**Background**
A packing company runs its own handling lines and pays for its own repairs. It needs a floor-mounted six-axis robot arm to move cartons and trays between conveyors and pallets. The halls are indoors, with carton dust, and work two shifts. The control cabinet is bought separately. We make about 300 arms a year.

**Goals**
- Payload 30 kg including the gripper, centred 100 mm beyond the mounting face, lifted at up to 1 g.
- Reach 2300 mm from the floor axis to the wrist centre.
- With full load: at least 120°/s at waist and elbow, 95°/s at the shoulder, 180°/s at each wrist axis.
- At least 300° of turn at the waist, and a full turn of the tool either way.
- Repeatability ±0.1 mm.
- Loss of power must not drop the load.
- If control fails at full speed, the three main axes must still be brought to rest, and damage must be limited to cheap parts.
- Any motor can be changed without taking a joint apart. A damaged cable must not mean rewiring the whole arm.

**Constraints**
- Mass up to 320 kg, for the plant's lifting gear.
- Floor: four M20 anchors on a 340 mm square.
- Existing grippers: eight M6 on a 76 mm circle, a 6 mm dowel and a 28 mm H7 centring recess.
- Supply 400 V three-phase. Compressed air (8 mm hose) and tool signals must be available near the wrist.
- Production cost about €16,000, without the cabinet.
- We are a sand foundry with a machine shop. Work longer than about 600 mm goes on a router that takes only light cuts. One mould takes at most 12 chills and 12 risers.

## Design

**What the outstretched load asks**

I start with the arm straight out. The waist-to-shoulder offset is 150 mm and the lower arm 900. The forearm runs 1240 forward and 160 up from the elbow, so its true length is √(1240² + 160²) = 1250. Together that is 2300 mm. The flange lies 163 beyond the wrist centre, so the load sits 263 beyond it.

At the shoulder the payload alone asks 30 × 9.81 × 2.41 = 710 N m. My mass estimate for the arm brings the total to about 1890. The elbow sees about 760 and the wrist's bending axis (J5) 82. At 1 g the flange carries 2 × 30 × 9.81 = 590 N.

A spring or gas balancer would relieve the shoulder, but it adds wearing parts and cost. A 2000 N m reducer carries the arm without one, so I leave it out. That leaves 110 N m in hand, or 5.6 kg at 2 m, which settles the materials. The large castings from the elbow outward are aluminium. The 320 kg limit leaves room for iron in the base, turntable and lower arm, where it is stiff and cheap.

**Getting cables through a turning waist**

A motor on the waist axis would be the simplest drive, but it would push the cables outside, where they snag. I use a hollow cycloidal reducer, with a cable sleeve of 60 mm bore for a 35 mm harness. The motor stands 124 mm off the axis and drives through 28 and 96 teeth. The total ratio is 36.75 × 96/28 = 126.

The spur pair has about 0.16 mm of backlash. Because it sits ahead of the reducer, the load sees 0.16/96/36.75 × 2563 = 0.12 mm, or ±0.06. That uses over half the repeatability allowance, but behind the reducer it would be hopeless. J4 follows the same pattern, with its motor 70 mm above the roll axis.

**Torque, axis by axis**

With 80% efficiency for cycloidal units, 75% with a spur pair and 70% for strain-wave units:

- J1: 15 N m × 126 × 0.75 = 1420; the reducer limits it to 1176. There is no gravity load.
- J2: 15 × 169 × 0.8 = 2030; reducer 2000, need 1890.
- J3: 8 × 152 × 0.8 = 970; reducer 900, need 760.
- J4: 2.39 × 98.3 × 0.75 = 176, need 82 with the wrist bent square.
- J5: 1.27 × 100 × 0.7 = 89; reducer 87, need 82.
- J6: 1.27 × 80 × 0.7 = 71; reducer 44, enough for a load 150 mm off its axis.

For a 1 g lift I estimate 3250 N m at J2. Its reducer may start and stop with 5000, but J1's main bearing has to carry that torque too, plus about 250 N m of weight. It allows 3920, so the controller holds J2 to 3600. Stopping an upright arm at 3600 also throws about 2 kN forward at the shoulder, 0.3 m above the bearing, which makes some 4450: too much, so a lower limit for that pose has to be worked out. Only an emergency stop reaches 5000, and the bearing allows 7840 for a moment.

**One-sided shoulder and elbow**

A lower arm held on both sides would need a second bearing in line with the first, and would shut in the J2 motor. I hang the arm on one side, on the reducer's own bearings, and the motor draws out of the other side with its input gear. J3 is arranged the same way.

Twelve M12 screws hold the arm to J2. At 65 kN each and a friction of 0.15, they carry 0.15 × 65 × (9 × 74 + 3 × 54) = 8100 N m, against the 5000 peak. Six M14 do the same job at the elbow.

The lower arm is a cored ductile iron casting, because milling a hollow arm over 1.1 m long from solid would ruin the cost target. Its waist is 128 wide and about 114 deep with 5.5 mm walls, a section modulus near 89 cm³. Even 5000 N m puts only about 56 MPa on it. It has to go on the router, so both hubs' seats are cut there in one clamping, in light passes.

The turntable is ductile iron because it takes J2's crash blows. The base is grey iron. In an emergency stop with the arm upright, 5250 N m plus 2.9 kN at a height of 585 mm, over the diagonal of the anchor square, pulls 6950/0.48 = 14 kN on an anchor; a crash into J2's stop pulls harder.

**Where the wrist motors go**

Three motors behind the elbow would balance the forearm, but they need nested shafts over a metre long, which fill the hole the harness wants. I put the J5 and J6 motors in the wrist fork. Their 3.4 kg costs the shoulder about 66 N m.

A J6 motor inside the tilting wrist body would need a cable that flexes with J5. Instead both motors stay on the fork and drive through toothed belts, one under each wrist cover. J5 turns a strain-wave unit directly. J6 goes through a cross shaft and a mitre pair to its own unit. The price is more parts, and J5's movement also turns J6, which the controller has to correct. No cable crosses J5.

The forearm is an A356 tube with a wall of about 6 mm. The 590 N puts 590 × 1279/124,000 = 6 MPa on its root, so strength does not govern. It is cast in two pieces, joined by six M10 at a middle flange, so the whole wrist comes off for repair.

**Crashes and lost power**

J1 to J3 have elastomer buffers. At J1 a 15 mm S355 lug carries a tongue with a 24 mm neck. It yields fully at 355 × 15 × 24²/4 = 767 N m, which over the 25 mm from the buffer's centre to the end of the neck's fillet is 31 kN. The drive's peak gives only 2940/0.194 = 15 kN, so the motor cannot bend it but a crash can. The lug is a laser-cut plate on two screws and two dowels.

Every motor has a brake. J2's holds 20 × 169 = 3380 N m against 1890, J3's 1520 against 760, and J5's 150 against 82.

**Making the rest**

At 300 a year, patterns pay for themselves on the base, stop post, turntable, arm, elbow, forearm, fork, wrist body and covers. Most of their machined faces get 3 mm of stock. The fork, 664 mm long, goes on the router too. The J2 and J3 motor seats are finished in the same clamping as the reducer seats, which keeps the input gears centred.

Seal rings are turned aluminium and the spur gears are hobbed, case-hardened 16MnCr5. Sleeves, shafts and the tool flange are turned steel with hardened, ground seal lands. The wrist motors' brackets and the thin plates are laser-cut. Motors, reducers, bearings and seals are catalogue items. The covers' gaskets, of 1 mm rubber sheet, and the printed warning plates are bought ready cut.

**Harness, assembly and service**

The harness comes in three sections: base to elbow, elbow to the wrist connector, and the wrist's own leads and air tube. It loops in the base, rises through J1, and passes the shoulder and elbow in two swivelling conduits. An air union and a tool socket sit on top of the fork.

The J1 reducer goes under the turntable, which is lowered over the cable sleeve and screwed from inside the base. The J2 drive, lower arm, pre-assembled elbow, forearm and pre-assembled wrist follow, then the covers on their gaskets. A service loop in the forearm lets the wrist be plugged in before it is bolted on.

**Check against the brief**

The model that follows still lacks the stronger motor and the longer buffers that J2 needs, and a stop for J4, as shown below. All three hold up its release.

- Payload and reach: the reach of 2300 mm is met. The 30 kg is to be tested, as J2 has only 110 N m in hand and heavier drives beyond the shoulder could use that up. J5 limits how far out the load may sit; a full load centred more than about 115 mm out is too much.
- 1 g lift: to be tested; my estimate leaves 350 N m in hand at J2.
- Speed: J4 and J6 are geared for 220 and 330°/s and reach the 180 asked within their motors' rated 3000 rpm, met. J1 and J3 are geared for 140, but the 120 asked already takes 2520 and 3040 rpm from motors rated at about 2420 and 3000, so their top speeds have to be confirmed. J5 is geared for 220 and still has continuous power for about 195 at full load, met. J2 is geared for 110, but at full stretch 3800 × 0.8/1890 gives only about 92°/s: missed there. With the reducer's full 2000 N m and only 75% efficiency, 95 needs 2000 × 1.66/0.75 = 4430 W, so a motor of at least 4.5 kW continuous; its size, drive and price have to be checked.
- Turning range: waist 330° and tool ±360°, met.
- Repeatability: to be tested.
- Power loss: met while the belts are whole. J5 and J6 are braked through them, so a broken belt frees that axis. The manual keeps people from under the load and has both belts renewed well within their life, which an endurance run has yet to show.
- Runaway: missed at J2 by my own figures, otherwise to be tested. J1 to J3 have stops, but the root of J2's stop lug, which is part of the lower arm's casting, may yield a little in the worst crash. I estimate 55 kN on J2's buffer there. At 154 mm from the axis that is 8500 N m, above the 7840 that J1's main bearing allows for a moment, so the J1 reducer, which is not a cheap part, may suffer too. J2's buffers need a longer stroke, to keep lug and bearing within their limits; the length has to be worked out for the stronger motor and crash-tested, and costs J2 some turn. J4 has no stop, so the controller alone protects the forearm's harness from overtwisting. It needs one, which isn't in the model yet.
- Mass: about 281 kg without the harness, by the model's volumes and the listed weights of the bought parts. That leaves 39 kg for the harness, J2's stronger motor and any drives heavier than listed. Met, to be weighed.
- Floor, gripper, supply, air and signal connections: met but for the fit of the gripper's recess, with four 22 mm holes on the 340 mm square, eight M6 on 76 mm, a 6 mm dowel hole, 400 V motors, an 8 mm air union and an eight-pole socket. The 28 mm recess still needs its H7 called up.
- Repairs: met, as no joint has to be taken apart to change a motor, and cables come out in sections. But the J5 and J6 motors' leads end in the connector behind the fork, so the wrist must first be unbolted at the middle flange. The brakes leave with their motors, so the arm has to be propped or slung, with the gripper empty, before a J2 or J3 motor is drawn. The manual says so, and so does a warning plate screwed on beside each of these motors, above J2's and below J3's. Drawing J4's motor frees the forearm to roll, so the wrist needs a prop there; no plate says that yet. A J1 reducer still means lifting off the whole arm.
- Dust and two-shift duty: to be tested. Every joint has seals, and the wrist and elbow covers each sit on a gasket, as dust could reach the belts under a bare rim. The hole for J5's gauge pin opens into the J6 belt's room, so it is closed with liquid gasket once the axis is set.
- Cost: not costed; the parts have to be priced against the €16,000 before release. Castings, catalogue drives, laser-cut brackets and the missing balancer serve it.

The turntable and the elbow may each need all twelve chills a mould may take, so I want the first castings sectioned or X-rayed. Chills and risers have yet to be laid out for each casting, within twelve of each. The J2 and J3 reducer seats are wide for a boring head. They are milled in one circular pass and gauged on every piece.

design.py (build123d, millimetres) builds the pieces and their assembly, and ends with product, the parts list, where each made piece names the folder of its shop programs. Part 1 of 4:

FILE: design.py
"""Six-axis handling robot, 30 kg at 2300 mm. X is forward, Y the robot's left; every joint stands at 0."""
import functools
import math
from bisect import bisect
from itertools import accumulate

from build123d import *


# Axes
SHOULDER_X, SHOULDER_Z, ARM, ELBOW_RISE, FOREARM, HAND = 150, 585, 900, 160, 1240, 163
ELBOW_Z = SHOULDER_Z + ARM
WRIST = (SHOULDER_X + FOREARM, 0, ELBOW_Z + ELBOW_RISE)
ORIGIN, X, Y, Z = Vector(0, 0, 0), Vector(1, 0, 0), Vector(0, 1, 0), Vector(0, 0, 1)
ACROSS = Plane(ORIGIN, x_dir=X, z_dir=-Y)  # stations on a cross axis count toward the robot's right
ALONG = Plane(ORIGIN, x_dir=Y, z_dir=X)  # stations on a roll axis count forward
J1 = Plane.XY
J2, J3, J5 = (Plane(o, x_dir=X, z_dir=-Y) for o in ((SHOULDER_X, 0, SHOULDER_Z), (SHOULDER_X, 0, ELBOW_Z), WRIST))
J4, J6 = (Plane(o, x_dir=Y, z_dir=X) for o in ((SHOULDER_X, 0, WRIST[2]), WRIST))
J5_LEFT = Plane(WRIST, x_dir=X, z_dir=Y)

# Shop sizes
PLAY, WIDE_PLAY, CLOSE_PLAY = 0.04, 0.1, 0.02  # off a pilot's diameter: to 80, over it, and on the ground pilots that centre an input gear
PRESS, SLIDE = 0.01, 0.02  # on a bearing's journal (k5); on its seat (G6), in which the outer ring floats
LEAD_IN, STOCK, DRAFT = 0.5, 3, 1.5  # chamfer; on a cast face; degrees
PITCH = {3: 0.5, 4: 0.7, 5: 0.8, 6: 1, 8: 1.25, 10: 1.5, 12: 1.75, 14: 2}
CLEAR = {3: 3.4, 4: 4.5, 5: 5.5, 6: 6.6, 8: 9, 10: 11, 12: 13.5, 14: 15.5, 20: 22}
HEAD = {3: (5.5, 2.5), 4: (7, 3), 5: (8.5, 4), 6: (10, 5), 8: (13, 6), 10: (16, 8), 12: (18, 10), 14: (21, 12)}  # ISO 4762: head, key
COUNTERBORE = {4: 8, 5: 10, 6: 11, 8: 15, 10: 18}
KEY = {14: (5, 2.3), 19: (6, 2.8), 22: (6, 2.8)}  # DIN 6885 by shaft: width, depth in the hub
CORD, GLAND_W, GLAND_DEPTH = 3, 4, 2.3  # O-ring cord and its face groove
GASKET_T = 1  # under the wrist's and the elbow's covers
WARNING_W, WARNING_H, WARNING_T, WARNING_HOLES = 70, 30, 1, [(-28, -8), (28, -8)]  # the plates beside J2's and J3's motors
DRILL_POINT = 140
PLUG_M, PLUG_PITCH, PLUG_L = 10, 1, 8  # DIN 906
GREASE_WAY, GREASE_RING = 8, 20  # a drilled way across a joint, and the O-ring round it
LIP_RAMP, CORD_RAMP = 20, 1.2  # degrees of the lead-in for a lip seal (DIN 3760) or an O-ring; how far the latter opens a bore's radius
LUG_PIN, LINK_PIN, TUBE_PIN, RING_PIN, WRIST_PIN = (12, 20), (10, 20), (6, 16), (6, 12), (4, 10)  # dowels, half in each part
PIN_OVER, HOLE_UNDER = 0.012, {4: 0.01, 6: 0.01, 10: 0.02, 12: 0.02}  # a dowel (m6) is pressed into one part (P7), and enters the other (H7)
DIAMOND_PINS = (LINK_PIN, TUBE_PIN, RING_PIN, WRIST_PIN)  # their heads are relieved toward the pilot beside them: it centres the part, and they clock it
ZERO_W, ZERO_PIN = 5, 5  # the gauge key that enters two notches, and J5's gauge pin, when an axis stands at 0
# Crash buffers: length, width and height of those for J1 and J3, and for J2; the floor under their two screws
SMALL_BUFFER, LARGE_BUFFER, BUFFER_FLOOR, BUFFER_HOLES = (32, 22, 15), (34, 32, 26), 3, [(-7, 0), (7, 0)]


def slip(d):
    """The radius of a pilot that slides into the seat d."""
    return (d - (PLAY if d <= 80 else WIDE_PLAY)) / 2


def close(d):
    """The radius of a ground pilot that is pushed into the seat d."""
    return (d - CLOSE_PLAY) / 2


def circle_of(count, d, start=0):
    return [(d / 2 * math.cos(a), d / 2 * math.sin(a)) for a in (math.radians(start + 360 * k / count) for k in range(count))]


def polar(r, degrees):
    return circle_of(1, 2 * r, degrees)[0]


def corners(w, h, x=0, y=0):
    return [(x + i * w / 2, y + j * h / 2) for i, j in ((1, 1), (-1, 1), (-1, -1), (1, -1))]


def from_below(points):
    return [(x, -y) for x, y in points]


def ramp(drop):
    """The length of a seal's lead-in that falls by drop."""
    return round(drop / math.tan(math.radians(LIP_RAMP)), 1)


# Servo motors by frame: length, flange, pilot, pilot height, screw circle, screw, shaft, shaft length, end thread, cap, cap length
SERVO = {
    130: dict(length=245, flange=12, pilot=110, rise=5, circle=145, screw=8, shaft=22, out=58, end=8, cap=96, tail=36),
    110: dict(length=212, flange=12, pilot=95, rise=5, circle=130, screw=8, shaft=19, out=55, end=6, cap=92, tail=40),
    80: dict(length=150, flange=8, pilot=70, rise=3, circle=90, screw=5, shaft=19, out=35, end=6, cap=66, tail=22),
    60: dict(length=140, flange=7, pilot=50, rise=2.5, circle=70, screw=5, shaft=14, out=30, end=5, cap=54, tail=20),
}
MOTOR_HOLES = {frame: circle_of(4, m["circle"], 45) for frame, m in SERVO.items()}
SHOULDER_RISE = {130: 6, 110: 6, 80: 4, 60: 3}  # the shaft's shoulder above the flange
PLATE_W, PLATE_T, PLATE_SPIGOT, PLATE_RISE, PLATE_ORING = 160, 14, 124, 4, 132
PLATE_HOLES, MOTOR_SEAT = corners(138, 138), 12  # the depth of J2's and J3's motor seats

# Base and J1, heights above the floor
FOOT_W, FOOT_PLATE, FOOT_T, FOOT_PAD, ANCHORS = 400, 18, 30, 92, corners(340, 340)
BASE_H, BASE_TOP, BASE_CEILING, BASE_BORE, BOX_W, BOX_BACK = 233, 242, 218, 58, 200, -308
PANEL_Z, PANEL_W, PANEL_H, PANEL_T = 118, 176, 196, 3
PANEL_HOLES, PANEL_WINDOW, CONE_WINDOW = [(x, y) for x in (-78, 78) for y in (-87, 0, 87)], (132, 156), (120, 126)
SOCKETS = {"power": (0, -58), "signal": (0, -4), "air": (54, 46), "earth": (-54, 46)}
SOCKET_CUTOUT, SOCKET_HOLES = (82, 35), corners(103, 32)  # bulkhead housing of size 16 B
CLIP_AT, CLIP_DROP, CLIP_ARM = polar(72, 190), 100, 28  # the harness clip hangs under the ceiling
BUNDLE_D, ARM_BUNDLE_D, CONDUIT_D = 35, 30, 42.5  # the harness in the base, and in the arm's conduit (NW 36)
HATCH_AT, HATCH_FACE, HATCH_W, HATCH_H, HATCH_T = (-248, 120), 104, 128, 92, 2  # on the left of the base's box
HATCH_WINDOW, HATCH_HOLES = (98, 64), corners(112, 78)
BOARD_W, BOARD_H, SPACER = 84, 54, 10
BOARD_HOLES, BOARD_PLUGS = corners(74, 44), [(10 * k - 25, 21) for k in range(6)]
HOLDER_Y = -14
HOLDER_PEGS = [(-23.25, HOLDER_Y + 6), (23.25, HOLDER_Y - 6)]
POST_X, POST_SEAT, POST_BEAM, POST_W, POST_PILOT, POST_HOLES = -220, 235, 194, 84, 30, corners(56, 62)
POST_H, PILLAR_H, BUFFER_Z = 44, 68, 57  # from the post's seat
J1_STOP, J1_STOP_R, TONGUE_W, TONGUE_NECK = 166, 194, 30, 24  # where the lug's tongue meets a buffer
J1_CARRIER, J1_CASE, J1_SEAT, J1_WHEEL = 238, 283, 305, 360
J1_HUB, J1_BODY, J1_FLANGE = 170, 200, 250
J1_CARRIER_HOLES, J1_CASE_HOLES, J1_WHEEL_HOLES = circle_of(9, 134, 10), circle_of(12, 232, 15), circle_of(6, 106)
J1_DOWEL, J1_DRAIN, DRAIN_Z = polar(67, 30), (0, -70), 208
J1_MODULE, J1_TEETH, J1_RATIO = 2, (28, 96), 36.75
J1_OFFSET = J1_MODULE * sum(J1_TEETH) / 2
SKIRT_D, SKIRT_Z, SKIRT_SEAT, SKIRT_CHANNEL, SKIRT_DOWEL = 288, 244, 268, (212, 276), (137, 0)
TABLE_D, TABLE_SILL, TABLE_TOP, DECK, J1_PAD, J1_BEARING = 356, 321, 328, 394, 435, 383
SLEEVE_D, SLEEVE_FLANGE, SLEEVE_TOP, HUB_TOP = 65, 90, 403.5, 408
SLEEVE_SEAT, SLEEVE_T = 6, 5.9  # the carrier bears on the base alone; an O-ring presses the sleeve's flange up against it
GUIDE_W, GUIDE_T, GUIDE_PORT, GUIDE_HOLES = 86, 3, 60, corners(74, 74)[:3]  # the fourth corner lies under the drum
EARS = (70, 150, 210, 290)
EAR_HOLES = [polar(205, a) for a in EARS]  # for the lifting eyes
LUG_T, LUG_SEAT, LUG_HOLES, LUG_DOWELS = 15, 8.5, [polar(160, a) for a in (-13, 13)], [polar(160, a) for a in (-20.5, 20.5)]
LUG_PIN_HOLE = 12.1  # any spare lug goes over both dowels
PEDESTAL_BACK, PEDESTAL_FRONT, PEDESTAL_FOOT, PEDESTAL_WEB = 52, 211, 381, (60, 72)
J2_STOPS, FRONT_BLOCK_FACE, ANVIL_END = (150, -84), 92, 110  # where a buffer meets its anvil; stations of the pedestal's block, and of the anvils' ends
STUB_AT, STUB_FACE, STUB_WALL, STUB_BORE, STUB_L, STUB_HOLES = (0, 434), 85, 13, 48, 50, [(-45, 34), (45, 34), (-45, -22), (45, -22)]

# J2, stations
DRUM_D, DRUM_BACK, DRUM_FACE, J2_MOTOR, J2_PAD_W = 294, 20, 75, -16, 138
J2_BACK, J2_SEAT, J2_RING, J2_RING_END, J2_CARRIER, J2_FLOOR = 34, 50, 62, 146, 154, 178
J2_HUB, J2_BODY, J2_FLANGE, J2_RATIO = 170, 202, 238, 169
J2_CASE_HOLES = circle_of(12, 222)
J2_ARM_HOLES = [polar(r, a + b) for a in (90, 210, 330) for r, b in ((74, -18), (74, 0), (74, 18), (54, 0))]
J2_PLUG, J2_DOWEL, SHOULDER_DOWEL = (0, -66), polar(70, 30), (-126, 0)

# Lower arm: outline at its inner face; the outer face as rows of height above J2, station, crown and wall
ARM_SEAT, ARM_FACE, ARM_HUBS, ARM_WAIST, ARM_WALL, ARM_POCKETS = 150, 171, (118, 94), 64, 5.5, (202, 158)
ARM_BOW = [(-140, 181, 1, 16), (0, 225, 4, 16), (105, 259, 8, 10), (230, 280, 9, 5.5), (450, 285, 8, 5.5), (670, 282, 8, 5.5), (800, 266, 7, 6.5), (900, 235, 5, 9), (1015, 186, 2, 9)]
ARM_BAYS = [(46, (0, 0)), (42, polar(56, 150))]  # hollows between the screws of the lower hub's inner face
ARM_RINGS = (180, 145)  # a groove round the screws in each pocket's floor
CLAMP_BOSSES, CLAMP_FACE = [(x, y) for y in (230, 673) for x in (-32, 32)], 290
CLAMP_HOLES = [(x, y) for y in (112, 800) for x in (-33, 33)]
ARM_PORTS, ARM_PORT_D = [(0, 270), (0, ARM - 270)], 60  # core and hand holes in the inner face
ARM_CLAMPS, ARM_EARTH, CLAMP_RISE = [(0, 222), (0, ARM - 222)], (0, 325), 34
J2_LUG_X, J2_LUG_R, J2_LUG_TIP = (2, -32), (138, 170), 77  # its buffers' seats, in front and behind
J3_LUG_TIP, J3_BUFFER, J3_LUG_LEAN = 144, 156, 17
STOP_R, STOP_ANGLES = 134, (24, 113)

# J3, stations
J3_MOTOR, J3_SEAT, J3_RING, J3_FACE, J3_RING_END, J3_CARRIER, J3_FLOOR = 5, 94, 110, 138, 148, 168, 194
J3_HUB, J3_BODY, J3_FLANGE, J3_RING_D, J3_RATIO = 135, 160, 189, 200, 152
J3_CASE_HOLES = circle_of(12, 176, 15)
J3_ARM_HOLES = [(x, y) for x in (-46, 46) for y in (-32, 0, 32)]
J3_PLUG, J3_DOWEL, J3_SEAL = (0, -50), (0, 50), (J3_HUB, 155, 10)
STOP_SEAT, STOP_W, STOP_H, STOP_RIDGE, STOP_HOLES = 140, 24, 26, 148, [(-7.5, 0), (7.5, 0)]
GLAND_AT, GLAND_FACE, GLAND_PLATE, GLAND_HOLES, GLAND_D = (12, 233), 122, 114, corners(96, 96), 63
TOP_PADS, TOP_FACE = (-8, 52), 312

# J4, stations ahead of J3
ELBOW_BACK, J4_MOTOR, J4_WHEEL, J4_SEAT, ELBOW_FRONT, J4_CARRIER, J4_FACE = -50, 58, 92, 118, 160, 182, 184
J4_HUB, J4_BODY, J4_FLANGE, J4_MOUTH, ROLL_D, ROLL_PILOT = 120, 150, 185, 190, 218, 160
J4_CASE_HOLES, J4_CARRIER_HOLES, J4_WHEEL_HOLES, J4_SLEEVE_HOLES = circle_of(12, 166, 15), circle_of(8, 98), circle_of(6, 66), circle_of(4, 56, 45)
ROLL_HOLES, ROLL_GLANDS = circle_of(6, 192, 15), (80, 113)
J4_DOWEL, ROLL_DOWEL, MID_DOWEL = polar(49, 22.5), polar(96, 75), (95, 0)
J4_MODULE, J4_TEETH, J4_RATIO = 1.25, (42, 70), 59
J4_OFFSET = J4_MODULE * sum(J4_TEETH) / 2
J4_SLEEVE_D = 40
HOOD_HOLES, HOOD_RIM, HOOD_END = [(-70, -27), (70, -27), (-93, 45), (93, 45), (-28, 134), (28, 134)], 8, -172
HOOD_PORT, HOOD_PORT_D = (30, 22), 32
COUPLINGS = {"J5 power": -72, "J6 power": -51, "J5 signal": -30, "J6 signal": 30, "tool": 51, "air": 72}  # across the elbow's rear opening, level with J4
COUPLING_WALL, COUPLING_OUT, COUPLING_IN = 8, 18, 16
MID, MID_T, MID_D, MID_PILOT, TUBE_D, MID_HOLES = 661, 15, 212, 130, 152, circle_of(6, 190, 30)

# Wrist: x from the wrist centre, stations to either side
CHEEK_R, CHEEK_BACK, CHEEK_IN, CHEEK_OUT, FORK_THROAT = 80, -203, 52, 92, -108
COVER_OUT, COVER_SEAT = 122, 102
COVER_HOLES = [(72, 0), (CHEEK_BACK - 72, 0), *corners(154, 144, CHEEK_BACK / 2)]
J5_OUTPUT, J5_SEAT, J5_CASE, J5_BACK, J5_HUB, J5_BODY, J5_FLANGE, J5_RATIO = 38, 65, 74, 84, 67, 86, 107, 100
J5_CASE_HOLES, J5_OUTPUT_HOLES = circle_of(10, 96), circle_of(8, 40, 22.5)
BODY_HALF, BODY_BORE, TRUNNION_HOLES, SUPPORT_AT = 50, 52, circle_of(6, 66, 30), 55
J5_DOWEL, J5_ZERO, J6_DOWEL = (0, 28), (57, 0), polar(26, 22.5)
BRACKET_SEAT, BRACKET_T, BRACKET_HOLES = 77, 5, corners(38, 88)
BELT_PITCH, PULLEY_TEETH, PULLEY_D, BELT_W, BELT_AT, BELTS = 5, 24, 37.05, 9, 97, (420, 550)  # HTD 5M
J5_MOTOR_X, J6_MOTOR_X = (-(length - BELT_PITCH * PULLEY_TEETH) / 2 for length in BELTS)
PULLEY_AT, PULLEY_END, PULLEY_FACE, PULLEY_HUB, FLANGE_T = 80, 107.5, 12.5, 26, 2
MITRE_MODULE, MITRE_TEETH, MITRE_TOE, MITRE_BACK, QUILL_BEARINGS, SHAFT_KEYS = 2, 20, 15, 37, (37, 71), (26, 94)
QUILL_D, QUILL_SEAT, QUILL_HOLES = 46, 76, circle_of(4, 57, 45)
J6_SEAT, J6_CASE, NOSE_FACE, J6_OUTPUT, J6_HUB, J6_BODY, J6_FLANGE, J6_RATIO = 90, 100, 106, 130, 64, 70, 93, 80
J6_CASE_HOLES, J6_OUTPUT_HOLES = circle_of(8, 82, 22.5), circle_of(8, 52)
NOSE_D, NOSE_END, NOSE_HOLES = 117, 142, [polar(54, a + b) for a in (90, 270) for b in (-54, -36, -18, 0, 18, 36, 54)]
TOOL_D, TOOL_HOLES, TOOL_DOWEL, TOOL_RECESS = 87, circle_of(8, 76, 22.5), (0, -38), 28
VALVE_PAD, VALVE_FACE, VALVE_HOLES = -132, 94, [(0, -48), (0, -16)]
HOSE_PAD, HOSE_FACE, HOSE_HOLES = -455, 88, [(-18, 0), (18, 0)]
MOUTH_T, MOUTH_HOLES, CONNECTOR_L, CONNECTOR_HOLES = 3, [(-50, 0), (50, 0)], 110, corners(40, 40)  # the wrist's connector, on a plate across the fork's mouth
OUTLETS = {"air": (0, 41), "tool": (0, 12)}
B6002, B6816, CROSS_SEAL, CROSS_SEAL_AT = (15, 32, 9), (80, 100, 10), (20, 30, 7), 62
SEAT_R, JOURNAL_R, SUPPORT_R = (B6002[1] + SLIDE) / 2, (B6002[0] + PRESS) / 2, (B6816[0] + PRESS) / 2


# Shapes


def up(frame, z, x=0, y=0):
    """The face at station z that looks along the frame's axis."""
    return Plane(frame.from_local_coords((x, y, z)), x_dir=frame.x_dir, z_dir=frame.z_dir)


def down(frame, z, x=0, y=0):
    """The face at station z that looks against the frame's axis."""
    return Plane(frame.from_local_coords((x, y, z)), x_dir=frame.x_dir, z_dir=-frame.z_dir)


def spun(plane, degrees):
    return Plane(plane.origin, x_dir=plane.x_dir.rotate(Axis((0, 0, 0), plane.z_dir), degrees), z_dir=plane.z_dir)


def trace(points):
    """Lines and arcs (start, end, centre or None) round corners (u, v); a third number is a radius or, if negative, a chamfer."""
    stops = []
    for before, here, after in zip(points[-1:] + points, points, points[1:] + points[:1]):
        p, size = Vector(*here[:2]), here[2] if len(here) > 2 else 0
        a, b = (Vector(*before[:2]) - p).normalized(), (Vector(*after[:2]) - p).normalized()
        half = math.radians(a.get_angle(b)) / 2
        leg = size / math.tan(half) if size > 0 else -size
        stops.append((p + a * leg, p + b * leg, p + (a + b).normalized() * size / math.sin(half) if size > 0 else None))
    legs = [leg for stop, following in zip(stops, stops[1:] + stops[:1]) for leg in (stop, (stop[1], following[0], None))]
    return [leg for leg in legs if (leg[0] - leg[1]).length > 1e-6]


def outline(points):
    middle = lambda a, b, c: c + (a + b - c * 2).normalized() * (a - c).length
    return Face(Wire([Edge.make_line(a, b) if c is None else Edge.make_three_point_arc(a, middle(a, b, c), b) for a, b, c in trace(points)]))


def turned(profile, frame=Plane.XY):
    """A (radius, station) profile revolved about the frame's axis."""
    return frame * Solid.revolve(Plane.XZ * outline(profile), 360, Axis.Z)


def rod(frame, d, z0, z1, x=0, y=0):
    return Solid.make_cylinder(d / 2, abs(z1 - z0), up(frame, min(z0, z1), x, y))


def boss(frame, d, root, top, x=0, y=0, draft=DRAFT):
    """A round boss, d across at its root."""
    return Solid.make_cone(d / 2, d / 2 - abs(top - root) * math.tan(math.radians(draft)), abs(top - root), (up if top > root else down)(frame, root, x, y))


def rounded(w, h, r):
    return outline([(x, y, r) for x, y in corners(w, h)])


def prism(frame, shape, root, top, x=0, y=0, draft=0):
    """A sketch drawn out from the station root to top, leaning in by the draft."""
    start = up(frame, root, x, y) * shape
    if not draft:
        return Solid.extrude(start, frame.z_dir * (top - root))
    way = 1 if top > root else -1
    start = start if start.normal_at().dot(frame.z_dir) * way > 0 else -start
    return Solid.extrude_taper(start, frame.z_dir * (top - root), draft)


def block(frame, w, h, r, root, top, x=0, y=0, draft=0):
    """A block w by h at its root, with corners of radius r."""
    less = 2 * abs(top - root) * math.tan(math.radians(draft))
    ends = ((root, rounded(w, h, r)), (top, rounded(w - less, h - less, r)))
    return Solid.make_loft([up(frame, z, x, y) * f.outer_wire() for z, f in ends], True) if draft else prism(frame, ends[0][1], root, top, x, y)


def section(x, y0, y1, z0, z1, n, mid, draft):
    """The outline across X at x: y0 to y1 wide at height mid, z0 to z1 high; n above and below: 2 an ellipse, 6 nearly square."""
    y, half, edges = (y0 + y1) / 2, (y1 - y0) / 2, []
    for high, power in zip((z1 - mid, z0 - mid), n):
        lean = min(math.tan(math.radians(draft)) * abs(high), 0.6 * half)
        turns = [k * math.pi / 400 for k in range(401)]
        rise = [abs(math.sin(t)) ** (2 / power) if 0 < k < 400 else 0 for k, t in enumerate(turns)]
        fine = [Vector(x, y + (half - lean * r) * math.copysign(abs(math.cos(t)) ** (2 / power), math.cos(t)), mid + high * r) for t, r in zip(turns, rise)]
        run = [0, *accumulate((b - a).length for a, b in zip(fine, fine[1:]))]
        spots = [(bisect(run, s := run[-1] * k / 12) - 1, s) for k in range(1, 12)]
        points = [fine[0], *(fine[i] + (fine[i + 1] - fine[i]) * ((s - run[i]) / (run[i + 1] - run[i])) for i, s in spots), fine[-1]]
        ways = [Vector(0, -lean, way * high).normalized() * (run[-1] / 12) for way in (1, -1)]
        edges.append(Edge.make_spline(points, ways, parameters=list(range(13)), scale=False))
    return Wire(edges)


def body(frame, rows, draft=DRAFT, count=14):
    """A smooth solid along the frame's X through rows (x, y0, y1, z0, z1, n above, n below, mid), lofted at even steps."""
    steps = [math.hypot(b[0] - a[0], max(abs(v - u) for u, v in zip(a[1:5], b[1:5]))) for a, b in zip(rows, rows[1:])]
    rates = [[(v - u) / h for u, v in zip(a, b)] for a, b, h in zip(rows, rows[1:], steps)]
    slopes = [rates[0], *([2 * p * q / (p + q) if p * q > 0 else 0 for p, q in zip(a, b)] for a, b in zip(rates, rates[1:])), rates[-1]]
    wires = []
    for i in range(count):
        s, k = i * sum(steps) / (count - 1), 0
        while k < len(steps) - 1 and s > steps[k]:
            s, k = s - steps[k], k + 1
        t, h = s / steps[k], steps[k]
        r = [(1 + 2 * t) * (1 - t) ** 2 * a + t * (1 - t) ** 2 * h * p + t * t * (3 - 2 * t) * b + t * t * (t - 1) * h * q for a, b, p, q in zip(rows[k], rows[k + 1], slopes[k], slopes[k + 1])]
        wires.append(frame * section(*r[:5], r[5:7], r[7], draft))
    return Solid.make_loft(wires)


def flank(module, teeth, backlash, radius):
    """Half the angle that an involute tooth of 20 degrees takes up at a radius."""
    pressure, pitch = math.radians(20), module * teeth / 2
    roll = math.acos(min(1, pitch * math.cos(pressure) / radius))
    return (math.pi * module / 2 - backlash) / (2 * pitch) + math.tan(pressure) - pressure - math.tan(roll) + roll


BACKLASH = 0.08


def spur(module, teeth):
    radii = [module * (teeth / 2 + k) for k in (-1.25, -0.7, -0.1, 0.5, 1)]
    side = lambda k, way: [Vector(*polar(r, 360 * k / teeth + way * math.degrees(flank(module, teeth, BACKLASH, r)))) for r in radii]
    edges = []
    for k in range(teeth):
        rising, falling, following = side(k, -1), side(k, 1), side(k + 1, -1)
        edges += [Edge.make_spline(rising), Edge.make_line(rising[-1], falling[-1]), Edge.make_spline(falling[::-1]), Edge.make_line(falling[0], following[0])]
    return Face(Wire(edges))


# Machined features. Each cuts the piece that is being built, from a plane that looks at the tool, and is listed in the piece's "cuts".

_cuts = []


def piece(build):
    @functools.cache
    @functools.wraps(build)
    def make(*sizes):
        first = len(_cuts)
        part = build(*sizes)
        make.cuts[sizes] = _cuts[first:]
        del _cuts[first:]
        return part

    make.cuts = {}
    return make


def cut(solids, **feature):
    _cuts.append(feature)
    add(solids, mode=Mode.SUBTRACT)


def face(plane, d, core=0, stock=STOCK):
    """A round face; core is the opening in it."""
    cut(rod(plane, d, 0, stock + 1), kind="face", plane=plane, size=(d, d, d / 2), core=(core, core), stock=stock)


def pad(plane, w, h, r, core=(0, 0), stock=STOCK):
    """An oblong face with round corners."""
    cut(block(plane, w, h, r, 0, stock + 1), kind="face", plane=plane, size=(w, h, r), core=core, stock=stock)


def bore(plane, d, depth, core=0, through=False, ramped=False):
    """An H7 seat with a lead-in, which is ramped if an O-ring enters; core is the opening that is there before."""
    wide, long = (CORD_RAMP, ramp(CORD_RAMP)) if ramped else (LEAD_IN, LEAD_IN)
    profile = [(0, -depth), (d / 2, -depth), (d / 2, -long), (d / 2 + wide, 0), (0, 0)]
    cut(turned(profile, plane), kind="bore", plane=plane, d=d, depth=depth, core=core, through=through, ramped=ramped)


def channel(plane, inner, outer, depth):
    """A ring-shaped pocket between two diameters."""
    cut(turned(corners((outer - inner) / 2, depth, (outer + inner) / 4, -depth / 2), plane), kind="channel", plane=plane, inner=inner, d=outer, depth=depth)


def spigot(plane, d, height, around):
    """Faces a flange, around across, and leaves a pilot standing on it."""
    r = slip(d)
    profile = [(r, 0), (around / 2, 0), (around / 2, height + 1), (r - LEAD_IN, height + 1), (r - LEAD_IN, height), (r, height - LEAD_IN)]
    cut(turned(profile, plane), kind="spigot", plane=plane, d=2 * r, height=height, around=around)


def gland(plane, d):
    """The face groove of an O-ring, d across its middle."""
    profile = [((d + i * GLAND_W) / 2, z) for i, z in ((-1, 0), (-1, -GLAND_DEPTH), (1, -GLAND_DEPTH), (1, 0))]
    cut(turned(profile, plane), kind="gland", plane=plane, d=d)


def point_of(d):
    return d / 2 / math.tan(math.radians(DRILL_POINT / 2))


def drilled(plane, points, d, depth, through=True, reamed=False):
    tool = turned([(0, 0), (0, -depth - point_of(d) * (not through)), (d / 2, -depth), (d / 2, 0)])
    cut([up(plane, 0, *p) * tool for p in points], kind="drill", plane=plane, points=points, d=d, depth=depth, through=through, reamed=reamed)


def sunk(plane, points, d, depth):
    """Flat-bottomed counterbores or spot faces."""
    cut([rod(plane, d, -depth, 0, *p) for p in points], kind="sink", plane=plane, points=points, d=d, depth=depth)


def tapped(plane, points, m, depth, through=False, pitch=None):
    pitch = pitch or PITCH[m]
    core, below = round(m - pitch, 1), depth + 2 * pitch
    floor = [(0, -depth)] if through else [(0, -below - point_of(core)), (core / 2, -below), (core / 2, -depth)]
    tool = turned([(0, 0), *floor, (m / 2, -depth), (m / 2, 0)])
    cut([up(plane, 0, *p) * tool for p in points], kind="tap", plane=plane, points=points, m=m, pitch=pitch, d=core, depth=depth, below=below, through=through)


def port(plane, depth, at=(0, 0)):
    """A hole through a wall, tapped for a plug."""
    tapped(plane, [at], PLUG_M, depth, through=True, pitch=PLUG_PITCH)


def keyseat(plane, w, length, depth):
    cut(block(plane, length, w, w / 2, -depth, 0), kind="keyseat", plane=plane, w=w, length=length, depth=depth)


def notch(plane, r, angle, depth=4):
    """A zero mark in a rim of radius r."""
    keyseat(spun(up(plane, 0, *polar(r + 2, angle)), angle), ZERO_W, 12, depth)


def dowel_hole(plane, pin, tight=False):
    drilled(plane, [(0, 0)], pin[0] - HOLE_UNDER[pin[0]] * tight, pin[1] / 2 + 1, through=False, reamed=True)


def buffer_face(seat, floor, length, stock):
    """The flat behind a buffer, milled from the side as far as the floor, and the threads for its screws."""
    at = floor.to_local_coords(seat.origin + seat.z_dir * 10)
    pad(Plane(floor.from_local_coords((at.X, at.Y, 0)), x_dir=seat.z_dir.cross(floor.z_dir), z_dir=floor.z_dir), length, 20, 10, stock=stock)
    tapped(seat, BUFFER_HOLES, 4, 8)


def keyway(shaft, z0, z1):
    w, depth = KEY[shaft]
    add(Solid.make_box(shaft / 2 + depth, w, z1 - z0, Plane((0, -w / 2, z0))), mode=Mode.SUBTRACT)


def threads(make, *sizes):
    """The tapped holes of a bought unit."""
    make(*sizes)
    ends = lambda c, p: {name: tuple(c["plane"].from_local_coords((*p, z))) for name, z in (("from", 0), ("to", -c["depth"]))}
    return [{"male": False, "d": c["m"], "pitch": c["pitch"], **ends(c, p)} for c in make.cuts[sizes] if c["kind"] == "tap" for p in c["points"]]


C = -LEAD_IN  # a chamfered corner in a profile


# Base: grey iron, about the J1 axis

PANEL = Plane((BOX_BACK, 0, PANEL_Z), x_dir=-Y, z_dir=-X)
BASE_PLUG = Plane((0, -150, DRAIN_Z), x_dir=X, z_dir=-Y)
HATCH = Plane((HATCH_AT[0], HATCH_FACE, HATCH_AT[1]), x_dir=Z, z_dir=Y)
POST = up(J1, POST_SEAT, POST_X)


def buffer_seat(r, angle, offset, station, side):
    """A seat about the Z axis that looks back at what comes along the radius at this angle, offset beyond it; side is 1 if that turns anticlockwise."""
    along, ahead = (Vector(*polar(1, a)) for a in (angle, angle + 90 * side))
    return Plane(along * r + ahead * offset + Z * station, x_dir=along, z_dir=-ahead)


J1_BUFFERS = [buffer_seat(J1_STOP_R, side * J1_STOP, TONGUE_W / 2 + SMALL_BUFFER[2], POST_SEAT + BUFFER_Z, side) for side in (1, -1)]


def cone_blend(z, r):
    """The cove at height z between the box's left side and the cone, whose radius is r there."""
    y = BOX_W / 2 + 3.5 - z * math.tan(math.radians(1))
    angle = 180 - math.degrees(math.asin(y / (r - 0.5)))
    x = polar(r - 0.5, angle)[0]
    return up(J1, z) * outline([(x - 18, y - 3), (x - 18, y), (x, y, 30), polar(r - 0.5, angle - 7), polar(r - 3.5, angle - 7)]).outer_wire()


@functools.cache
def base_body():
    with BuildPart() as p:
        add(block(J1, FOOT_W + 1, FOOT_W + 1, 26, -STOCK, FOOT_T, draft=DRAFT))
        fillet(p.edges().group_by(Axis.Z)[-1], 3)
        # the plate falls between the four anchors' pads
        half = FOOT_W / 2 - FOOT_PAD
        dip = outline([(half, FOOT_PLATE, 30), (half + 30, FOOT_T + 2), (-half - 30, FOOT_T + 2), (-half, FOOT_PLATE, 30)])
        add([prism(frame, dip, -FOOT_W, FOOT_W) for frame in (ACROSS, ALONG)], mode=Mode.SUBTRACT)
        top = BASE_TOP + STOCK
        add(turned([(0, 10), (186, 10), (186, FOOT_PLATE - 1), (176, FOOT_PLATE + 4, 12), (147, 205, 60), (146, BASE_H, 5), (123, BASE_H), (122, top), (0, top)]))
        box = block(J1, 224, BOX_W + 8, 14, -STOCK, BASE_H - 1, BOX_BACK + 112, draft=1)
        add(box.fillet(5, box.edges().group_by(Axis.Z)[-1]))
        cove = Solid.make_loft([cone_blend(z, r) for z, r in ((FOOT_PLATE - 2, 177), (205, 147), (BASE_H - 7, 146))], True)
        add([cove, cove.mirror(Plane.XZ)])
        add(prism(PANEL, outline([(-92, -PANEL_Z - STOCK), (92, -PANEL_Z - STOCK), (89, 102, 8), (-89, 102, 8)]), -10, STOCK))
        add(prism(HATCH, outline([(-HATCH_AT[1] - STOCK, -49), (67, -46, 8), (67, 46, 8), (-HATCH_AT[1] - STOCK, 49)]), -8, 0))  # the core leaves this face flat
        add(block(J1, POST_W + 4, POST_W + 4, 10, 225, POST_SEAT + STOCK, POST_X, draft=2))
        add(prism(BASE_PLUG, outline([(10, 10, 9), (-10, 10, 9), (-11, -30), (11, -30)]), -8, 0))  # the plug's boss runs out downward, for draft
    return p.part


@functools.cache
def base_room():
    with BuildPart() as p:
        # the cone stands on solid iron; its wall thickens into the foot, and into the deck that carries J1
        ceiling, top = BASE_CEILING - 2, BASE_TOP + STOCK
        add(turned([(0, -STOCK), (169, -STOCK), (168, 24, 40), (159.8, 90), (144.5, 188, 60), (138, ceiling + 7, 12), (118, ceiling + 7, 40), (86, ceiling, 40), (BASE_BORE / 2 + 1, ceiling), (BASE_BORE / 2, top), (0, top)]))
        add(block(J1, 192, BOX_W - 4, 10, -STOCK, BASE_H - 9, BOX_BACK + 104, draft=1) - turned([(0, -STOCK), (181, -STOCK), (180, FOOT_PLATE), (146, BASE_H), (0, BASE_H)]))
        add([block(PANEL, *PANEL_WINDOW, 15, -20, STOCK), block(PANEL, *CONE_WINDOW, 40, -195, -20, 0, -10), block(HATCH, *HATCH_WINDOW, 10, -20, STOCK)])
        # two beams carry the stop post to the box's sides, and a rib holds J1's drain
        half = [(BOX_W / 2, BASE_H), (BOX_W / 2, 198), (84, 208, 14), (34, POST_BEAM, 60)]
        beam = outline(half + [(-y, *rest) for y, *rest in half[::-1]])
        add([prism(ALONG, beam, POST_X + x - 9, POST_X + x + 9) for x, _ in POST_HOLES[:2]], mode=Mode.SUBTRACT)
        web = outline([(-154, BASE_H - 4), (-154, DRAIN_Z - 9), (J1_DRAIN[1] + 8, DRAIN_Z - 9, 8), (-34, ceiling + 1), (-34, BASE_H - 4)])
        add(prism(ALONG, web, -9, 9), mode=Mode.SUBTRACT)
    return p.part


@piece
def make_base():
    with BuildPart() as p:
        add(base_body())
        add(base_room(), mode=Mode.SUBTRACT)
        pad(down(J1, 0, -56), 530, 424, 12)
        sunk(down(J1, BASE_CEILING - 2), from_below([*J1_CARRIER_HOLES, CLIP_AT]), 22, 2)
        tapped(down(J1, BASE_CEILING, *CLIP_AT), [(0, 0)], 6, 12)
        face(up(J1, BASE_TOP), 256, BASE_BORE)
        bore(up(J1, BASE_TOP), J1_HUB, BASE_TOP - J1_CARRIER, BASE_BORE)
        bore(up(J1, J1_CARRIER), SLEEVE_FLANGE, SLEEVE_SEAT, BASE_BORE)
        gland(up(J1, J1_CARRIER), 106)
        gland(up(J1, J1_CARRIER - SLEEVE_SEAT), 74)
        drilled(up(J1, J1_CARRIER), J1_CARRIER_HOLES, CLEAR[12], J1_CARRIER - BASE_CEILING + 2)
        dowel_hole(up(J1, J1_CARRIER, *J1_DOWEL), LINK_PIN)
        notch(up(J1, BASE_H), 148, 0, 20)
        # J1's grease leaves under the reducer
        gland(up(J1, J1_CARRIER, *J1_DRAIN), GREASE_RING)
        drilled(up(J1, J1_CARRIER), [J1_DRAIN], GREASE_WAY, J1_CARRIER - DRAIN_Z + 1, through=False)
        drilled(BASE_PLUG, [(0, 0)], GREASE_WAY, J1_DRAIN[1] - BASE_PLUG.origin.Y + 1, through=False)
        tapped(BASE_PLUG, [(0, 0)], PLUG_M, PLUG_L + 2, pitch=PLUG_PITCH)
        drilled(down(J1, 0), ANCHORS, CLEAR[20], FOOT_T)
        drilled(down(J1, 0), [(143, -186), (143, 186)], 12, 16, through=False, reamed=True)  # floor dowels
        pad(PANEL, 204, 260, 10, PANEL_WINDOW)
        tapped(PANEL, PANEL_HOLES, 5, 14, through=True)
        pad(POST, POST_W + 12, POST_W + 12, 10)
        bore(POST, POST_PILOT, 5)
        tapped(POST, POST_HOLES, 10, 23)
        tapped(HATCH, HATCH_HOLES, 5, 11, through=True)
        pad(down(J1, 10, FOOT_W / 2 + 7), 20, 310, 10, stock=10)  # datum edge
    return p.part


@functools.cache
def post_body():
    with BuildPart() as p:
        add(block(J1, POST_W, POST_W, 8, -4 - STOCK, POST_H, draft=DRAFT))
        fillet(p.edges().group_by(Axis.Z)[-1], 2)
        # the pillar is a wedge, whose flanks lie square to the lug's path
        half = [(40, 16.5, 4), (4, 25.5, 4), (-7, 24, 4)]
        add(prism(J1, outline(half + [(x, -y, r) for x, y, r in half[::-1]]), POST_H - 10, PILLAR_H, draft=1))
    return p.part


@piece
def make_stop_post():
    with BuildPart() as p:
        add(post_body())
        pad(down(J1, -4), POST_W + 6, POST_W + 6, 10)
        spigot(down(J1, 0), POST_PILOT, 4, 124)
        floor = BUFFER_Z - SMALL_BUFFER[1] / 2
        for seat in J1_BUFFERS:
            buffer_face(Plane(POST.location.inverse() * seat.location), up(J1, floor), 80, PILLAR_H - floor)
        sunk(up(J1, POST_H), POST_HOLES, COUNTERBORE[10], 20)
        drilled(up(J1, POST_H - 20), POST_HOLES, CLEAR[10], POST_H - 20)
    return p.part


@piece
def make_connector_plate():
    with BuildPart() as p:
        add(block(J1, PANEL_W, PANEL_H, 6, 0, PANEL_T))
        for name in ("power", "signal"):
            add(block(J1, *SOCKET_CUTOUT, 2, 0, PANEL_T, *SOCKETS[name]), mode=Mode.SUBTRACT)
        add([rod(J1, 14, 0, PANEL_T, *SOCKETS["air"]), *(rod(J1, CLEAR[5], 0, PANEL_T, *at) for at in PANEL_HOLES)], mode=Mode.SUBTRACT)
        add(rod(J1, CLEAR[6], 0, PANEL_T, *SOCKETS["earth"]), mode=Mode.SUBTRACT)
        tapped(up(J1, PANEL_T), SOCKET_SCREWS, 4, PANEL_T, through=True)
    return p.part


SOCKET_SCREWS = [(x + u, y + v) for x, y in (SOCKETS["power"], SOCKETS["signal"]) for u, v in SOCKET_HOLES]


@piece
def make_battery_hatch():
    with BuildPart() as p:
        with BuildSketch():
            RectangleRounded(HATCH_W, HATCH_H, 6)
            with Locations(*HATCH_HOLES):
                Circle(CLEAR[5] / 2, mode=Mode.SUBTRACT)
            with Locations(*BOARD_HOLES):
                Circle(CLEAR[3] / 2, mode=Mode.SUBTRACT)
        extrude(amount=HATCH_T)
    return p.part


@piece
def make_battery_board():
    with BuildPart() as p:
        with BuildSketch():
            Rectangle(BOARD_W, BOARD_H)
            with Locations(*BOARD_HOLES):
                Circle(1.6, mode=Mode.SUBTRACT)
            with Locations(*HOLDER_PEGS):
                Circle(1.3, mode=Mode.SUBTRACT)
        extrude(amount=1.6)
    return p.part


# J1: skirt, cable sleeve, gears and turntable

SLEEVE_LAND = (J1_BEARING + 3, SLEEVE_TOP - ramp(1.5))
J1_SLEEVE = [(30, J1_CARRIER - SLEEVE_T, C), (slip(SLEEVE_FLANGE), J1_CARRIER - SLEEVE_T, C), (slip(SLEEVE_FLANGE), J1_CARRIER, C), (33.5, J1_CARRIER), (33.5, SLEEVE_LAND[0]),
             *((SLEEVE_D / 2, z) for z in SLEEVE_LAND), (SLEEVE_D / 2 - 1.5, SLEEVE_TOP), (30, SLEEVE_TOP, -0.3)]
SKIRT_SEAL = SKIRT_Z + 13  # the seal's shoulder
SKIRT = [(J1_BODY / 2, SKIRT_Z, C), (SKIRT_D / 2, SKIRT_Z, 4), (SKIRT_D / 2, J1_SEAT - 0.3, C), (130, J1_SEAT - 0.3, C), (130, J1_CASE), (J1_BODY / 2 + CORD_RAMP, J1_CASE), (J1_BODY / 2, J1_CASE - ramp(CORD_RAMP)),
         (J1_BODY / 2, SKIRT_SEAL + 2.5), (96, SKIRT_SEAL + 2.5), (96, SKIRT_SEAL), (J1_BODY / 2, SKIRT_SEAL)]
J1_WHEEL_R, J1_PINION_R = (J1_MODULE * (z / 2 + 1) for z in J1_TEETH[::-1])
J4_WHEEL_R, J4_PINION_R = (J4_MODULE * (z / 2 + 1) for z in J4_TEETH[::-1])
J1_WHEEL_BLANK = [(35, 4), (40, 4), (40, 0, C), (J1_WHEEL_R, 0), (J1_WHEEL_R, 16), (43, 16, 1), (43, J1_BEARING - J1_WHEEL), (SUPPORT_R, J1_BEARING - J1_WHEEL), (SUPPORT_R, J1_BEARING - J1_WHEEL + 10, C), (35, J1_BEARING - J1_WHEEL + 10, C)]
J1_PINION_L, J4_PINION_L = 85, 32
J1_WASHER, J4_WASHER = (9, 30, 5), (6.6, 28, 4)  # each bridges its pinion's bore under the end screw's full preload

J1_PINION_BLANK = [(11, 0, C), (20, 0, -1), (20, J1_PINION_L - 20, 1), (J1_PINION_R, J1_PINION_L - 20), (J1_PINION_R, J1_PINION_L), (11, J1_PINION_L, C)]


@piece
def make_base_sleeve():
    with BuildPart() as p:
        add(turned(J1_SLEEVE))
    return p.part


@piece
def make_skirt():
    with BuildPart() as p:
        add(turned(SKIRT))
        channel(down(J1, SKIRT_Z), *SKIRT_CHANNEL, SKIRT_SEAT - SKIRT_Z)
        drilled(down(J1, SKIRT_SEAT), J1_CASE_HOLES, CLEAR[10], J1_CASE - SKIRT_SEAT)
        dowel_hole(up(J1, J1_SEAT - 0.3, *SKIRT_DOWEL), RING_PIN)
        notch(down(J1, SKIRT_Z), SKIRT_D / 2, 0, 8)
    return p.part


def toothed(blank, module, teeth, z0, z1):
    """A blank with teeth hobbed between two stations."""
    add(turned(blank))
    add(rod(J1, module * (teeth + 4), z0, z1) - prism(J1, spur(module, teeth), z0, z1), mode=Mode.SUBTRACT)


@piece
def make_base_wheel():
    with BuildPart() as p:
        toothed(J1_WHEEL_BLANK, J1_MODULE, J1_TEETH[1], 0, 16)
        drilled(up(J1, 16), J1_WHEEL_HOLES, CLEAR[6], 16)
        drilled(up(J1, 16), circle_of(12, 148, 15), 24, 16)  # to lighten it, and let the grease through
    return p.part


@piece
def make_base_pinion():
    with BuildPart() as p:
        toothed(J1_PINION_BLANK, J1_MODULE, J1_TEETH[0], J1_PINION_L - 20, J1_PINION_L)
        keyway(22, 0, J1_PINION_L)
    return p.part


DRUM = J2
STUB = up(ACROSS, STUB_FACE, *STUB_AT)
TABLE_PLUG = Plane((0, 205, 403), x_dir=X, z_dir=Y)
TABLE_DRAIN, DRUM_VENT = Plane((-157, 0, 340), x_dir=Y, z_dir=-X), down(DRUM, DRUM_BACK, 0, 90)
J2_WARNING = Plane((SHOULDER_X, -2, SHOULDER_Z + J2_PAD_W / 2), x_dir=X, z_dir=Z)  # on top of the motor's seat


J2_BUFFERS = [Plane((x, sum(J2_LUG_R) / 2, J2_LUG_TIP + LARGE_BUFFER[0] / 2), x_dir=Z, z_dir=X * way) for x, way in zip(J2_LUG_X, (1, -1))]  # on the lower arm


def anvil(k):
    """The inner and outer end (x, z) of the face that J2's front (0) or rear (1) buffer meets."""
    face_x = (J2_BUFFERS[k].origin + J2_BUFFERS[k].z_dir * LARGE_BUFFER[2]).X
    return [(at.X, at.Z) for at in (spun(J2, -J2_STOPS[k]).from_local_coords((face_x, r, 0)) for r in J2_LUG_R)]


def pedestal():
    """A web and three ribs that run out into the deck, between the drum's screws."""
    back, front, foot, top = PEDESTAL_BACK, PEDESTAL_FRONT, PEDESTAL_FOOT, 520
    rim = [(back, top), (back, DECK + 12, 8), (back - 9, DECK + 12, 1), (back - 9, foot), (front, foot, 3), (front, 462, 10), (193, 482, 12), (193, top)]
    bays = [(180, top), (180, 470, 20), (197, 436, 20), (197, DECK + 4, 14), (129, DECK + 4, 12), (129, top), (118, top), (118, DECK + 4, 12), (69, DECK + 4, 14), (69, top)]
    flank = outline([(-PEDESTAL_WEB[1], foot), (30, foot, 3), (30, 462, 20), (2, 500), (0, top), (-PEDESTAL_WEB[1], top)])
    heel = outline([(20, DECK - 6), (62, DECK - 6), (62, DECK + 1), (44, DECK + 2, 14), (30, 450), (20, 450)])
    with BuildPart() as p:
        add([prism(ALONG, flank, back - 10, front + 1), prism(ALONG, heel, back - 10, 140)])
        add(prism(ACROSS, outline(rim + bays), -70, PEDESTAL_WEB[0] + 1), mode=Mode.INTERSECT)
        add(prism(ACROSS, outline(rim), *PEDESTAL_WEB))
        # blends into the drum, and into the table's wall
        add(prism(ACROSS, outline([(front - 6, 424), (front, 424), (front, 450, 34), (front + 30, 470.5), (front + 24, 476), (front - 6, 464)]), DRUM_BACK - 2, PEDESTAL_WEB[1] - 2))
        add(prism(J1, outline([(130, 24), (186, 24), (186, 29.5), (154, 29.5, 28), (136, 72), (124, 66)]), foot, DECK - 1))
        cove = outline([(150, foot + 2), (168, foot + 2), (168, foot), (155.5, foot, 10), (155.5, foot - 14), (150, foot - 14)])
        add(Solid.revolve(spun(J1, -25) * (Plane.XZ * cove), 35, Axis.Z))
    return p.part


@functools.cache
def turntable_body():
    foot = J1_SEAT - STOCK
    with BuildPart() as p:
        add(turned([(0, foot), (TABLE_D / 2, foot), (TABLE_D / 2 - 0.7, TABLE_TOP, 2), (157, TABLE_TOP, 4), (155.5, DECK, 5), (64, DECK, 3), (62, HUB_TOP, 3), (0, HUB_TOP)]))
        half = [(223, 23, 5), (182, 23, 26), (166, 56)]  # an ear, blended into the flange
        add([prism(spun(J1, a), outline(half + [(x, -y, *r) for x, y, *r in half[::-1]]), foot, TABLE_TOP - 0.5, draft=DRAFT) for a in EARS])
        add(boss(J1, 92, foot, 380, 0, J1_OFFSET))
        add(turned([(0, 372), (66, 372, 4), (66, 422), (0, 422)], up(J1, 0, 0, J1_OFFSET + 12)))
        add(block(J1, PLATE_W + 12, PLATE_W, 8, 420, J1_PAD + STOCK, 0, J1_OFFSET + 1))
        add(boss(TABLE_PLUG, 26, -8, 0))
        # the drum
        add(turned([(0, DRUM_BACK), (DRUM_D / 2 - 2, DRUM_BACK, 4), (DRUM_D / 2, DRUM_FACE - 3, 3), (137, DRUM_FACE - 3), (136, DRUM_FACE + STOCK), (0, DRUM_FACE + STOCK)], DRUM))
        groove = outline([(123, DRUM_BACK), (140, DRUM_BACK), (139.5, 60, 5), (124, 60, 5)])  # it stops short of the front rib
        add(Solid.revolve(spun(DRUM, -58) * (Plane.XZ * groove), 338, Axis(DRUM.origin, DRUM.z_dir)), mode=Mode.SUBTRACT)
        add([boss(DRUM, 32, DRUM_BACK, J2_SEAT - 8, *polar(122.5, a), draft=3) for a in range(-15, 200, 30)], mode=Mode.SUBTRACT)  # bays between the screws
        add(block(DRUM, J2_PAD_W, J2_PAD_W, 30, DRUM_BACK + 1, J2_MOTOR - STOCK))
        add(pedestal())
        # the bracket of the conduit stub is the pedestal's back stay; behind it a gusset runs out to the wall
        (front_in, front_out), (rear_in, rear_out) = anvil(0), anvil(1)
        stay = [(-98, 385), (72, 385), (72, 455, 8), (30, 500, 60), (8, 536), (-27, 536), (-44, 507, 20), (-78, 498, 36), (-78, DECK + 1, 18), (-98, DECK)]
        add(prism(ACROSS, outline(stay), STUB_FACE - STUB_WALL, STUB_FACE + 2))
        add(prism(ACROSS, outline([(26, 385), (72, 385), (80, 470), (20, 545), (8, 592), (3.5, 592), (3.5, 548, 26), (-26, 542), (-26, 505, 20), (26, 474, 30)]), PEDESTAL_WEB[0], DRUM_FACE - 2))
        gusset = Plane((-70, 6 - STUB_FACE, 0), x_dir=(-0.77, 0.64, 0), z_dir=(0.64, 0.77, 0))
        add(prism(gusset, outline([(0, 385), (88, 385), (88, DECK), (70, DECK + 1, 30), (4, 478, 6), (0, 478)]), -5, 6))
        # J2's anvils: in front on the pedestal's block, behind on the stay
        head = [front_out, front_in, (176, 446, 6)]
        add(prism(ACROSS, outline([(160, PEDESTAL_FOOT), (PEDESTAL_FRONT, PEDESTAL_FOOT, 3), (PEDESTAL_FRONT, 420), *head, (160, 415, 10)]), PEDESTAL_WEB[0] + 1, FRONT_BLOCK_FACE))
        ends = ((FRONT_BLOCK_FACE - 2, [(163, 414, 6), (207, 392, 6)]), (ANVIL_END, [(172, 428, 6), (196, 414, 6)]))
        add(Solid.make_loft([up(ACROSS, z) * outline(head + rest).outer_wire() for z, rest in ends], True))
        add(prism(ACROSS, outline([rear_in, rear_out, (-27, 512, 8), (-10, 492, 8), (22, 492, 8)]), STUB_FACE, ANVIL_END))
        add(prism(ACROSS, outline([rear_in, rear_out, (-30, 525), (20, 515)]), PEDESTAL_WEB[1] - 2, STUB_FACE))
    return p.part


@functools.cache
def turntable_room():
    with BuildPart() as p:
        add(turned([(0, J1_SEAT - STOCK), (96, J1_SEAT - STOCK), (97, TABLE_SILL), (123, TABLE_SILL, 8), (131, TABLE_TOP, 8), (149, TABLE_TOP, 5), (148, 385, 5), (60, 385), (58, J1_BEARING - STOCK), (37, J1_BEARING - STOCK), (36, HUB_TOP), (0, HUB_TOP)]))
        # deck and wall are thicker under the pedestal
        sill = outline([(108, 386), (108, 372), (134, 362, 10), (136, TABLE_TOP - 1), (160, TABLE_TOP - 1), (160, 386)])
        add(Solid.revolve(spun(J1, -45) * (Plane.XZ * sill), 75, Axis.Z), mode=Mode.SUBTRACT)
        # a rib under the stub's bracket runs out to the wall
        add(prism(ACROSS, outline([(-140, 386), (-140, TABLE_TOP - 1), (-112, TABLE_TOP - 1), (-104, 362, 20), (-40, 386)]), STUB_FACE - STUB_WALL, STUB_FACE + 2), mode=Mode.SUBTRACT)
        add(boss(J1, 72, TABLE_TOP + 2, 392, 0, J1_OFFSET))
        add(boss(J1, 110, 382, J1_PAD + STOCK, 0, J1_OFFSET + 6) - rod(J1, 130, 370, 410))
    return p.part


@functools.cache
def flange_relief():
    # under the flange, all round but over the stop lug
    hollow = outline([(127, J1_SEAT - STOCK), (170, J1_SEAT - STOCK), (169, J1_SEAT + 11, 5), (128, J1_SEAT + 11, 5)])
    return Solid.revolve(spun(J1, 26) * (Plane.XZ * hollow), 308, Axis.Z)


@functools.cache
def drum_room():
    back = J2_MOTOR - STOCK
    return turned([(0, back), (51.5, back), (52, back + 11, 3), (61, back + 16, 4), (61.5, 31, 4), (97, 31, 4), (98, J2_SEAT + STOCK), (115, J2_SEAT + STOCK), (116, DRUM_FACE + STOCK), (0, DRUM_FACE + STOCK)], DRUM)


@piece
def make_turntable():
    with BuildPart() as p:
        add(turntable_body())
        add([turntable_room(), flange_relief(), drum_room()], mode=Mode.SUBTRACT)
        under, motor = down(J1, J1_SEAT), up(J1, J1_PAD, 0, J1_OFFSET)
        face(under, 470, 192)
        bore(under, J1_BODY, TABLE_SILL - J1_SEAT, 192, through=True)
        gland(under, 210)
        tapped(under, J1_CASE_HOLES, 10, TABLE_SILL - J1_SEAT, through=True)
        tapped(under, LUG_HOLES, 8, 15)
        for at in LUG_DOWELS:
            dowel_hole(down(J1, J1_SEAT, *at), LUG_PIN, tight=True)
        dowel_hole(down(J1, J1_SEAT, *SKIRT_DOWEL), RING_PIN, tight=True)
        tapped(under, EAR_HOLES, 10, TABLE_TOP - J1_SEAT, through=True)
        face(down(J1, J1_BEARING + 1), 126, 72, stock=STOCK + 1)  # 5 round the wheel's screw heads, and 2 above them
        bore(down(J1, J1_BEARING + 1), B6816[1] + SLIDE, B6816[2], 72)  # its floor is 1 clear of both rings
        bore(down(J1, J1_BEARING + B6816[2] + 1), 85, 10, 72)
        pad(motor, PLATE_W + 22, PLATE_W + 12, 10, (76, 76))
        bore(motor, PLATE_SPIGOT, 5, 94)
        gland(motor, PLATE_ORING)
        tapped(motor, PLATE_HOLES, 8, J1_PAD - 420, through=True)
        # J2's motor sits in the drum itself; its seat and the reducer's are finished in one clamping, which centres the input gear to 0.03
        motor = down(DRUM, J2_MOTOR)
        pad(motor, J2_PAD_W + 10, J2_PAD_W + 10, 30, (70, 70))
        bore(motor, SERVO[130]["pilot"], MOTOR_SEAT, 103, through=True)
        gland(motor, 122)
        tapped(motor, MOTOR_HOLES[130], 8, 16)
        tapped(J2_WARNING, WARNING_HOLES, 4, 8)
        face(up(DRUM, DRUM_FACE), 276, 230)
        bore(up(DRUM, DRUM_FACE), J2_FLANGE, DRUM_FACE - J2_SEAT, 194)
        bore(up(DRUM, J2_SEAT), J2_BODY, J2_SEAT - J2_BACK + 1, 180, ramped=True)
        dowel_hole(up(DRUM, DRUM_FACE, *SHOULDER_DOWEL), RING_PIN, tight=True)
        sunk(down(DRUM, DRUM_BACK), J2_CASE_HOLES, COUNTERBORE[10], 2)
        drilled(down(DRUM, DRUM_BACK), J2_CASE_HOLES, CLEAR[10], J2_SEAT - DRUM_BACK)
        pad(up(STUB, 0, 0, 7), 116, 86, 8)
        tapped(STUB, STUB_HOLES, 5, 9)
        bore(STUB, STUB_BORE, STUB_WALL, through=True)
        tapped(up(J1, HUB_TOP), GUIDE_HOLES, 5, 9)
        for plane, wall in ((TABLE_PLUG, 24), (TABLE_DRAIN, 12), (DRUM_VENT, 14)):
            port(plane, wall)
    return p.part


@piece
def make_harness_guide():
    with BuildPart() as p:
        with BuildSketch():
            RectangleRounded(GUIDE_W, GUIDE_W, 6)
            Circle(GUIDE_PORT / 2, mode=Mode.SUBTRACT)
            with Locations(*GUIDE_HOLES):
                Circle(CLEAR[5] / 2, mode=Mode.SUBTRACT)
        extrude(amount=GUIDE_T)
    return p.part


# In a crash the tongue bends at its neck, at 28 to 37 kN, and spares the castings
HALF_LUG = [(208, TONGUE_W / 2, 3), (180, TONGUE_W / 2, 2), (176, TONGUE_NECK / 2, 4), (166, TONGUE_NECK / 2, 3), (166, 20, 3), (172, 28, 6), (159, 73, 6), (128.5, 68, 5), (146, 23, 40)]
LUG = HALF_LUG + [(x, -y, r) for x, y, r in HALF_LUG[::-1]]


@piece
def make_stop_lug():
    with BuildPart() as p:
        add(prism(J1, outline(LUG), 0, LUG_T))
        drilled(down(J1, 0), LUG_HOLES, CLEAR[8], LUG_T)
        sunk(down(J1, 0), LUG_HOLES, COUNTERBORE[8], LUG_SEAT)
        drilled(down(J1, 0), LUG_DOWELS, 5, LUG_T)  # for a pin punch
        drilled(up(J1, LUG_T), LUG_DOWELS, LUG_PIN_HOLE, LUG_PIN[1] / 2 + 1, through=False, reamed=True)
    return p.part


@piece
def make_motor_plate():
    with BuildPart() as p:
        add(block(J1, PLATE_W, PLATE_W, 8, -PLATE_RISE, PLATE_T))
        spigot(down(J1, 0), PLATE_SPIGOT, PLATE_RISE, 230)
        top = up(J1, PLATE_T)
        bore(top, SERVO[130]["pilot"], PLATE_T + PLATE_RISE, through=True)
        gland(top, 122)
        tapped(top, MOTOR_HOLES[130], 8, PLATE_T, through=True)
        drilled(top, PLATE_HOLES, CLEAR[8], PLATE_T)
        sunk(top, PLATE_HOLES, COUNTERBORE[8], 8.5)
    return p.part


# J2 and J3: seal rings and lower arm, about the joints' axes

SHOULDER_RING = [(J2_BODY / 2, J2_RING + ramp(CORD_RAMP)), (J2_BODY / 2 + CORD_RAMP, J2_RING), (slip(J2_FLANGE), J2_RING, C), (slip(J2_FLANGE), DRUM_FACE + 0.3), (134, DRUM_FACE + 0.3, C), (134, 86, 2), (118, 86, 8),
                 (118, J2_RING_END, -1.5), (100, J2_RING_END, C), (100, J2_RING_END - 12), (96, J2_RING_END - 12), (96, J2_RING_END - 14.5), (J2_BODY / 2, J2_RING_END - 14.5)]
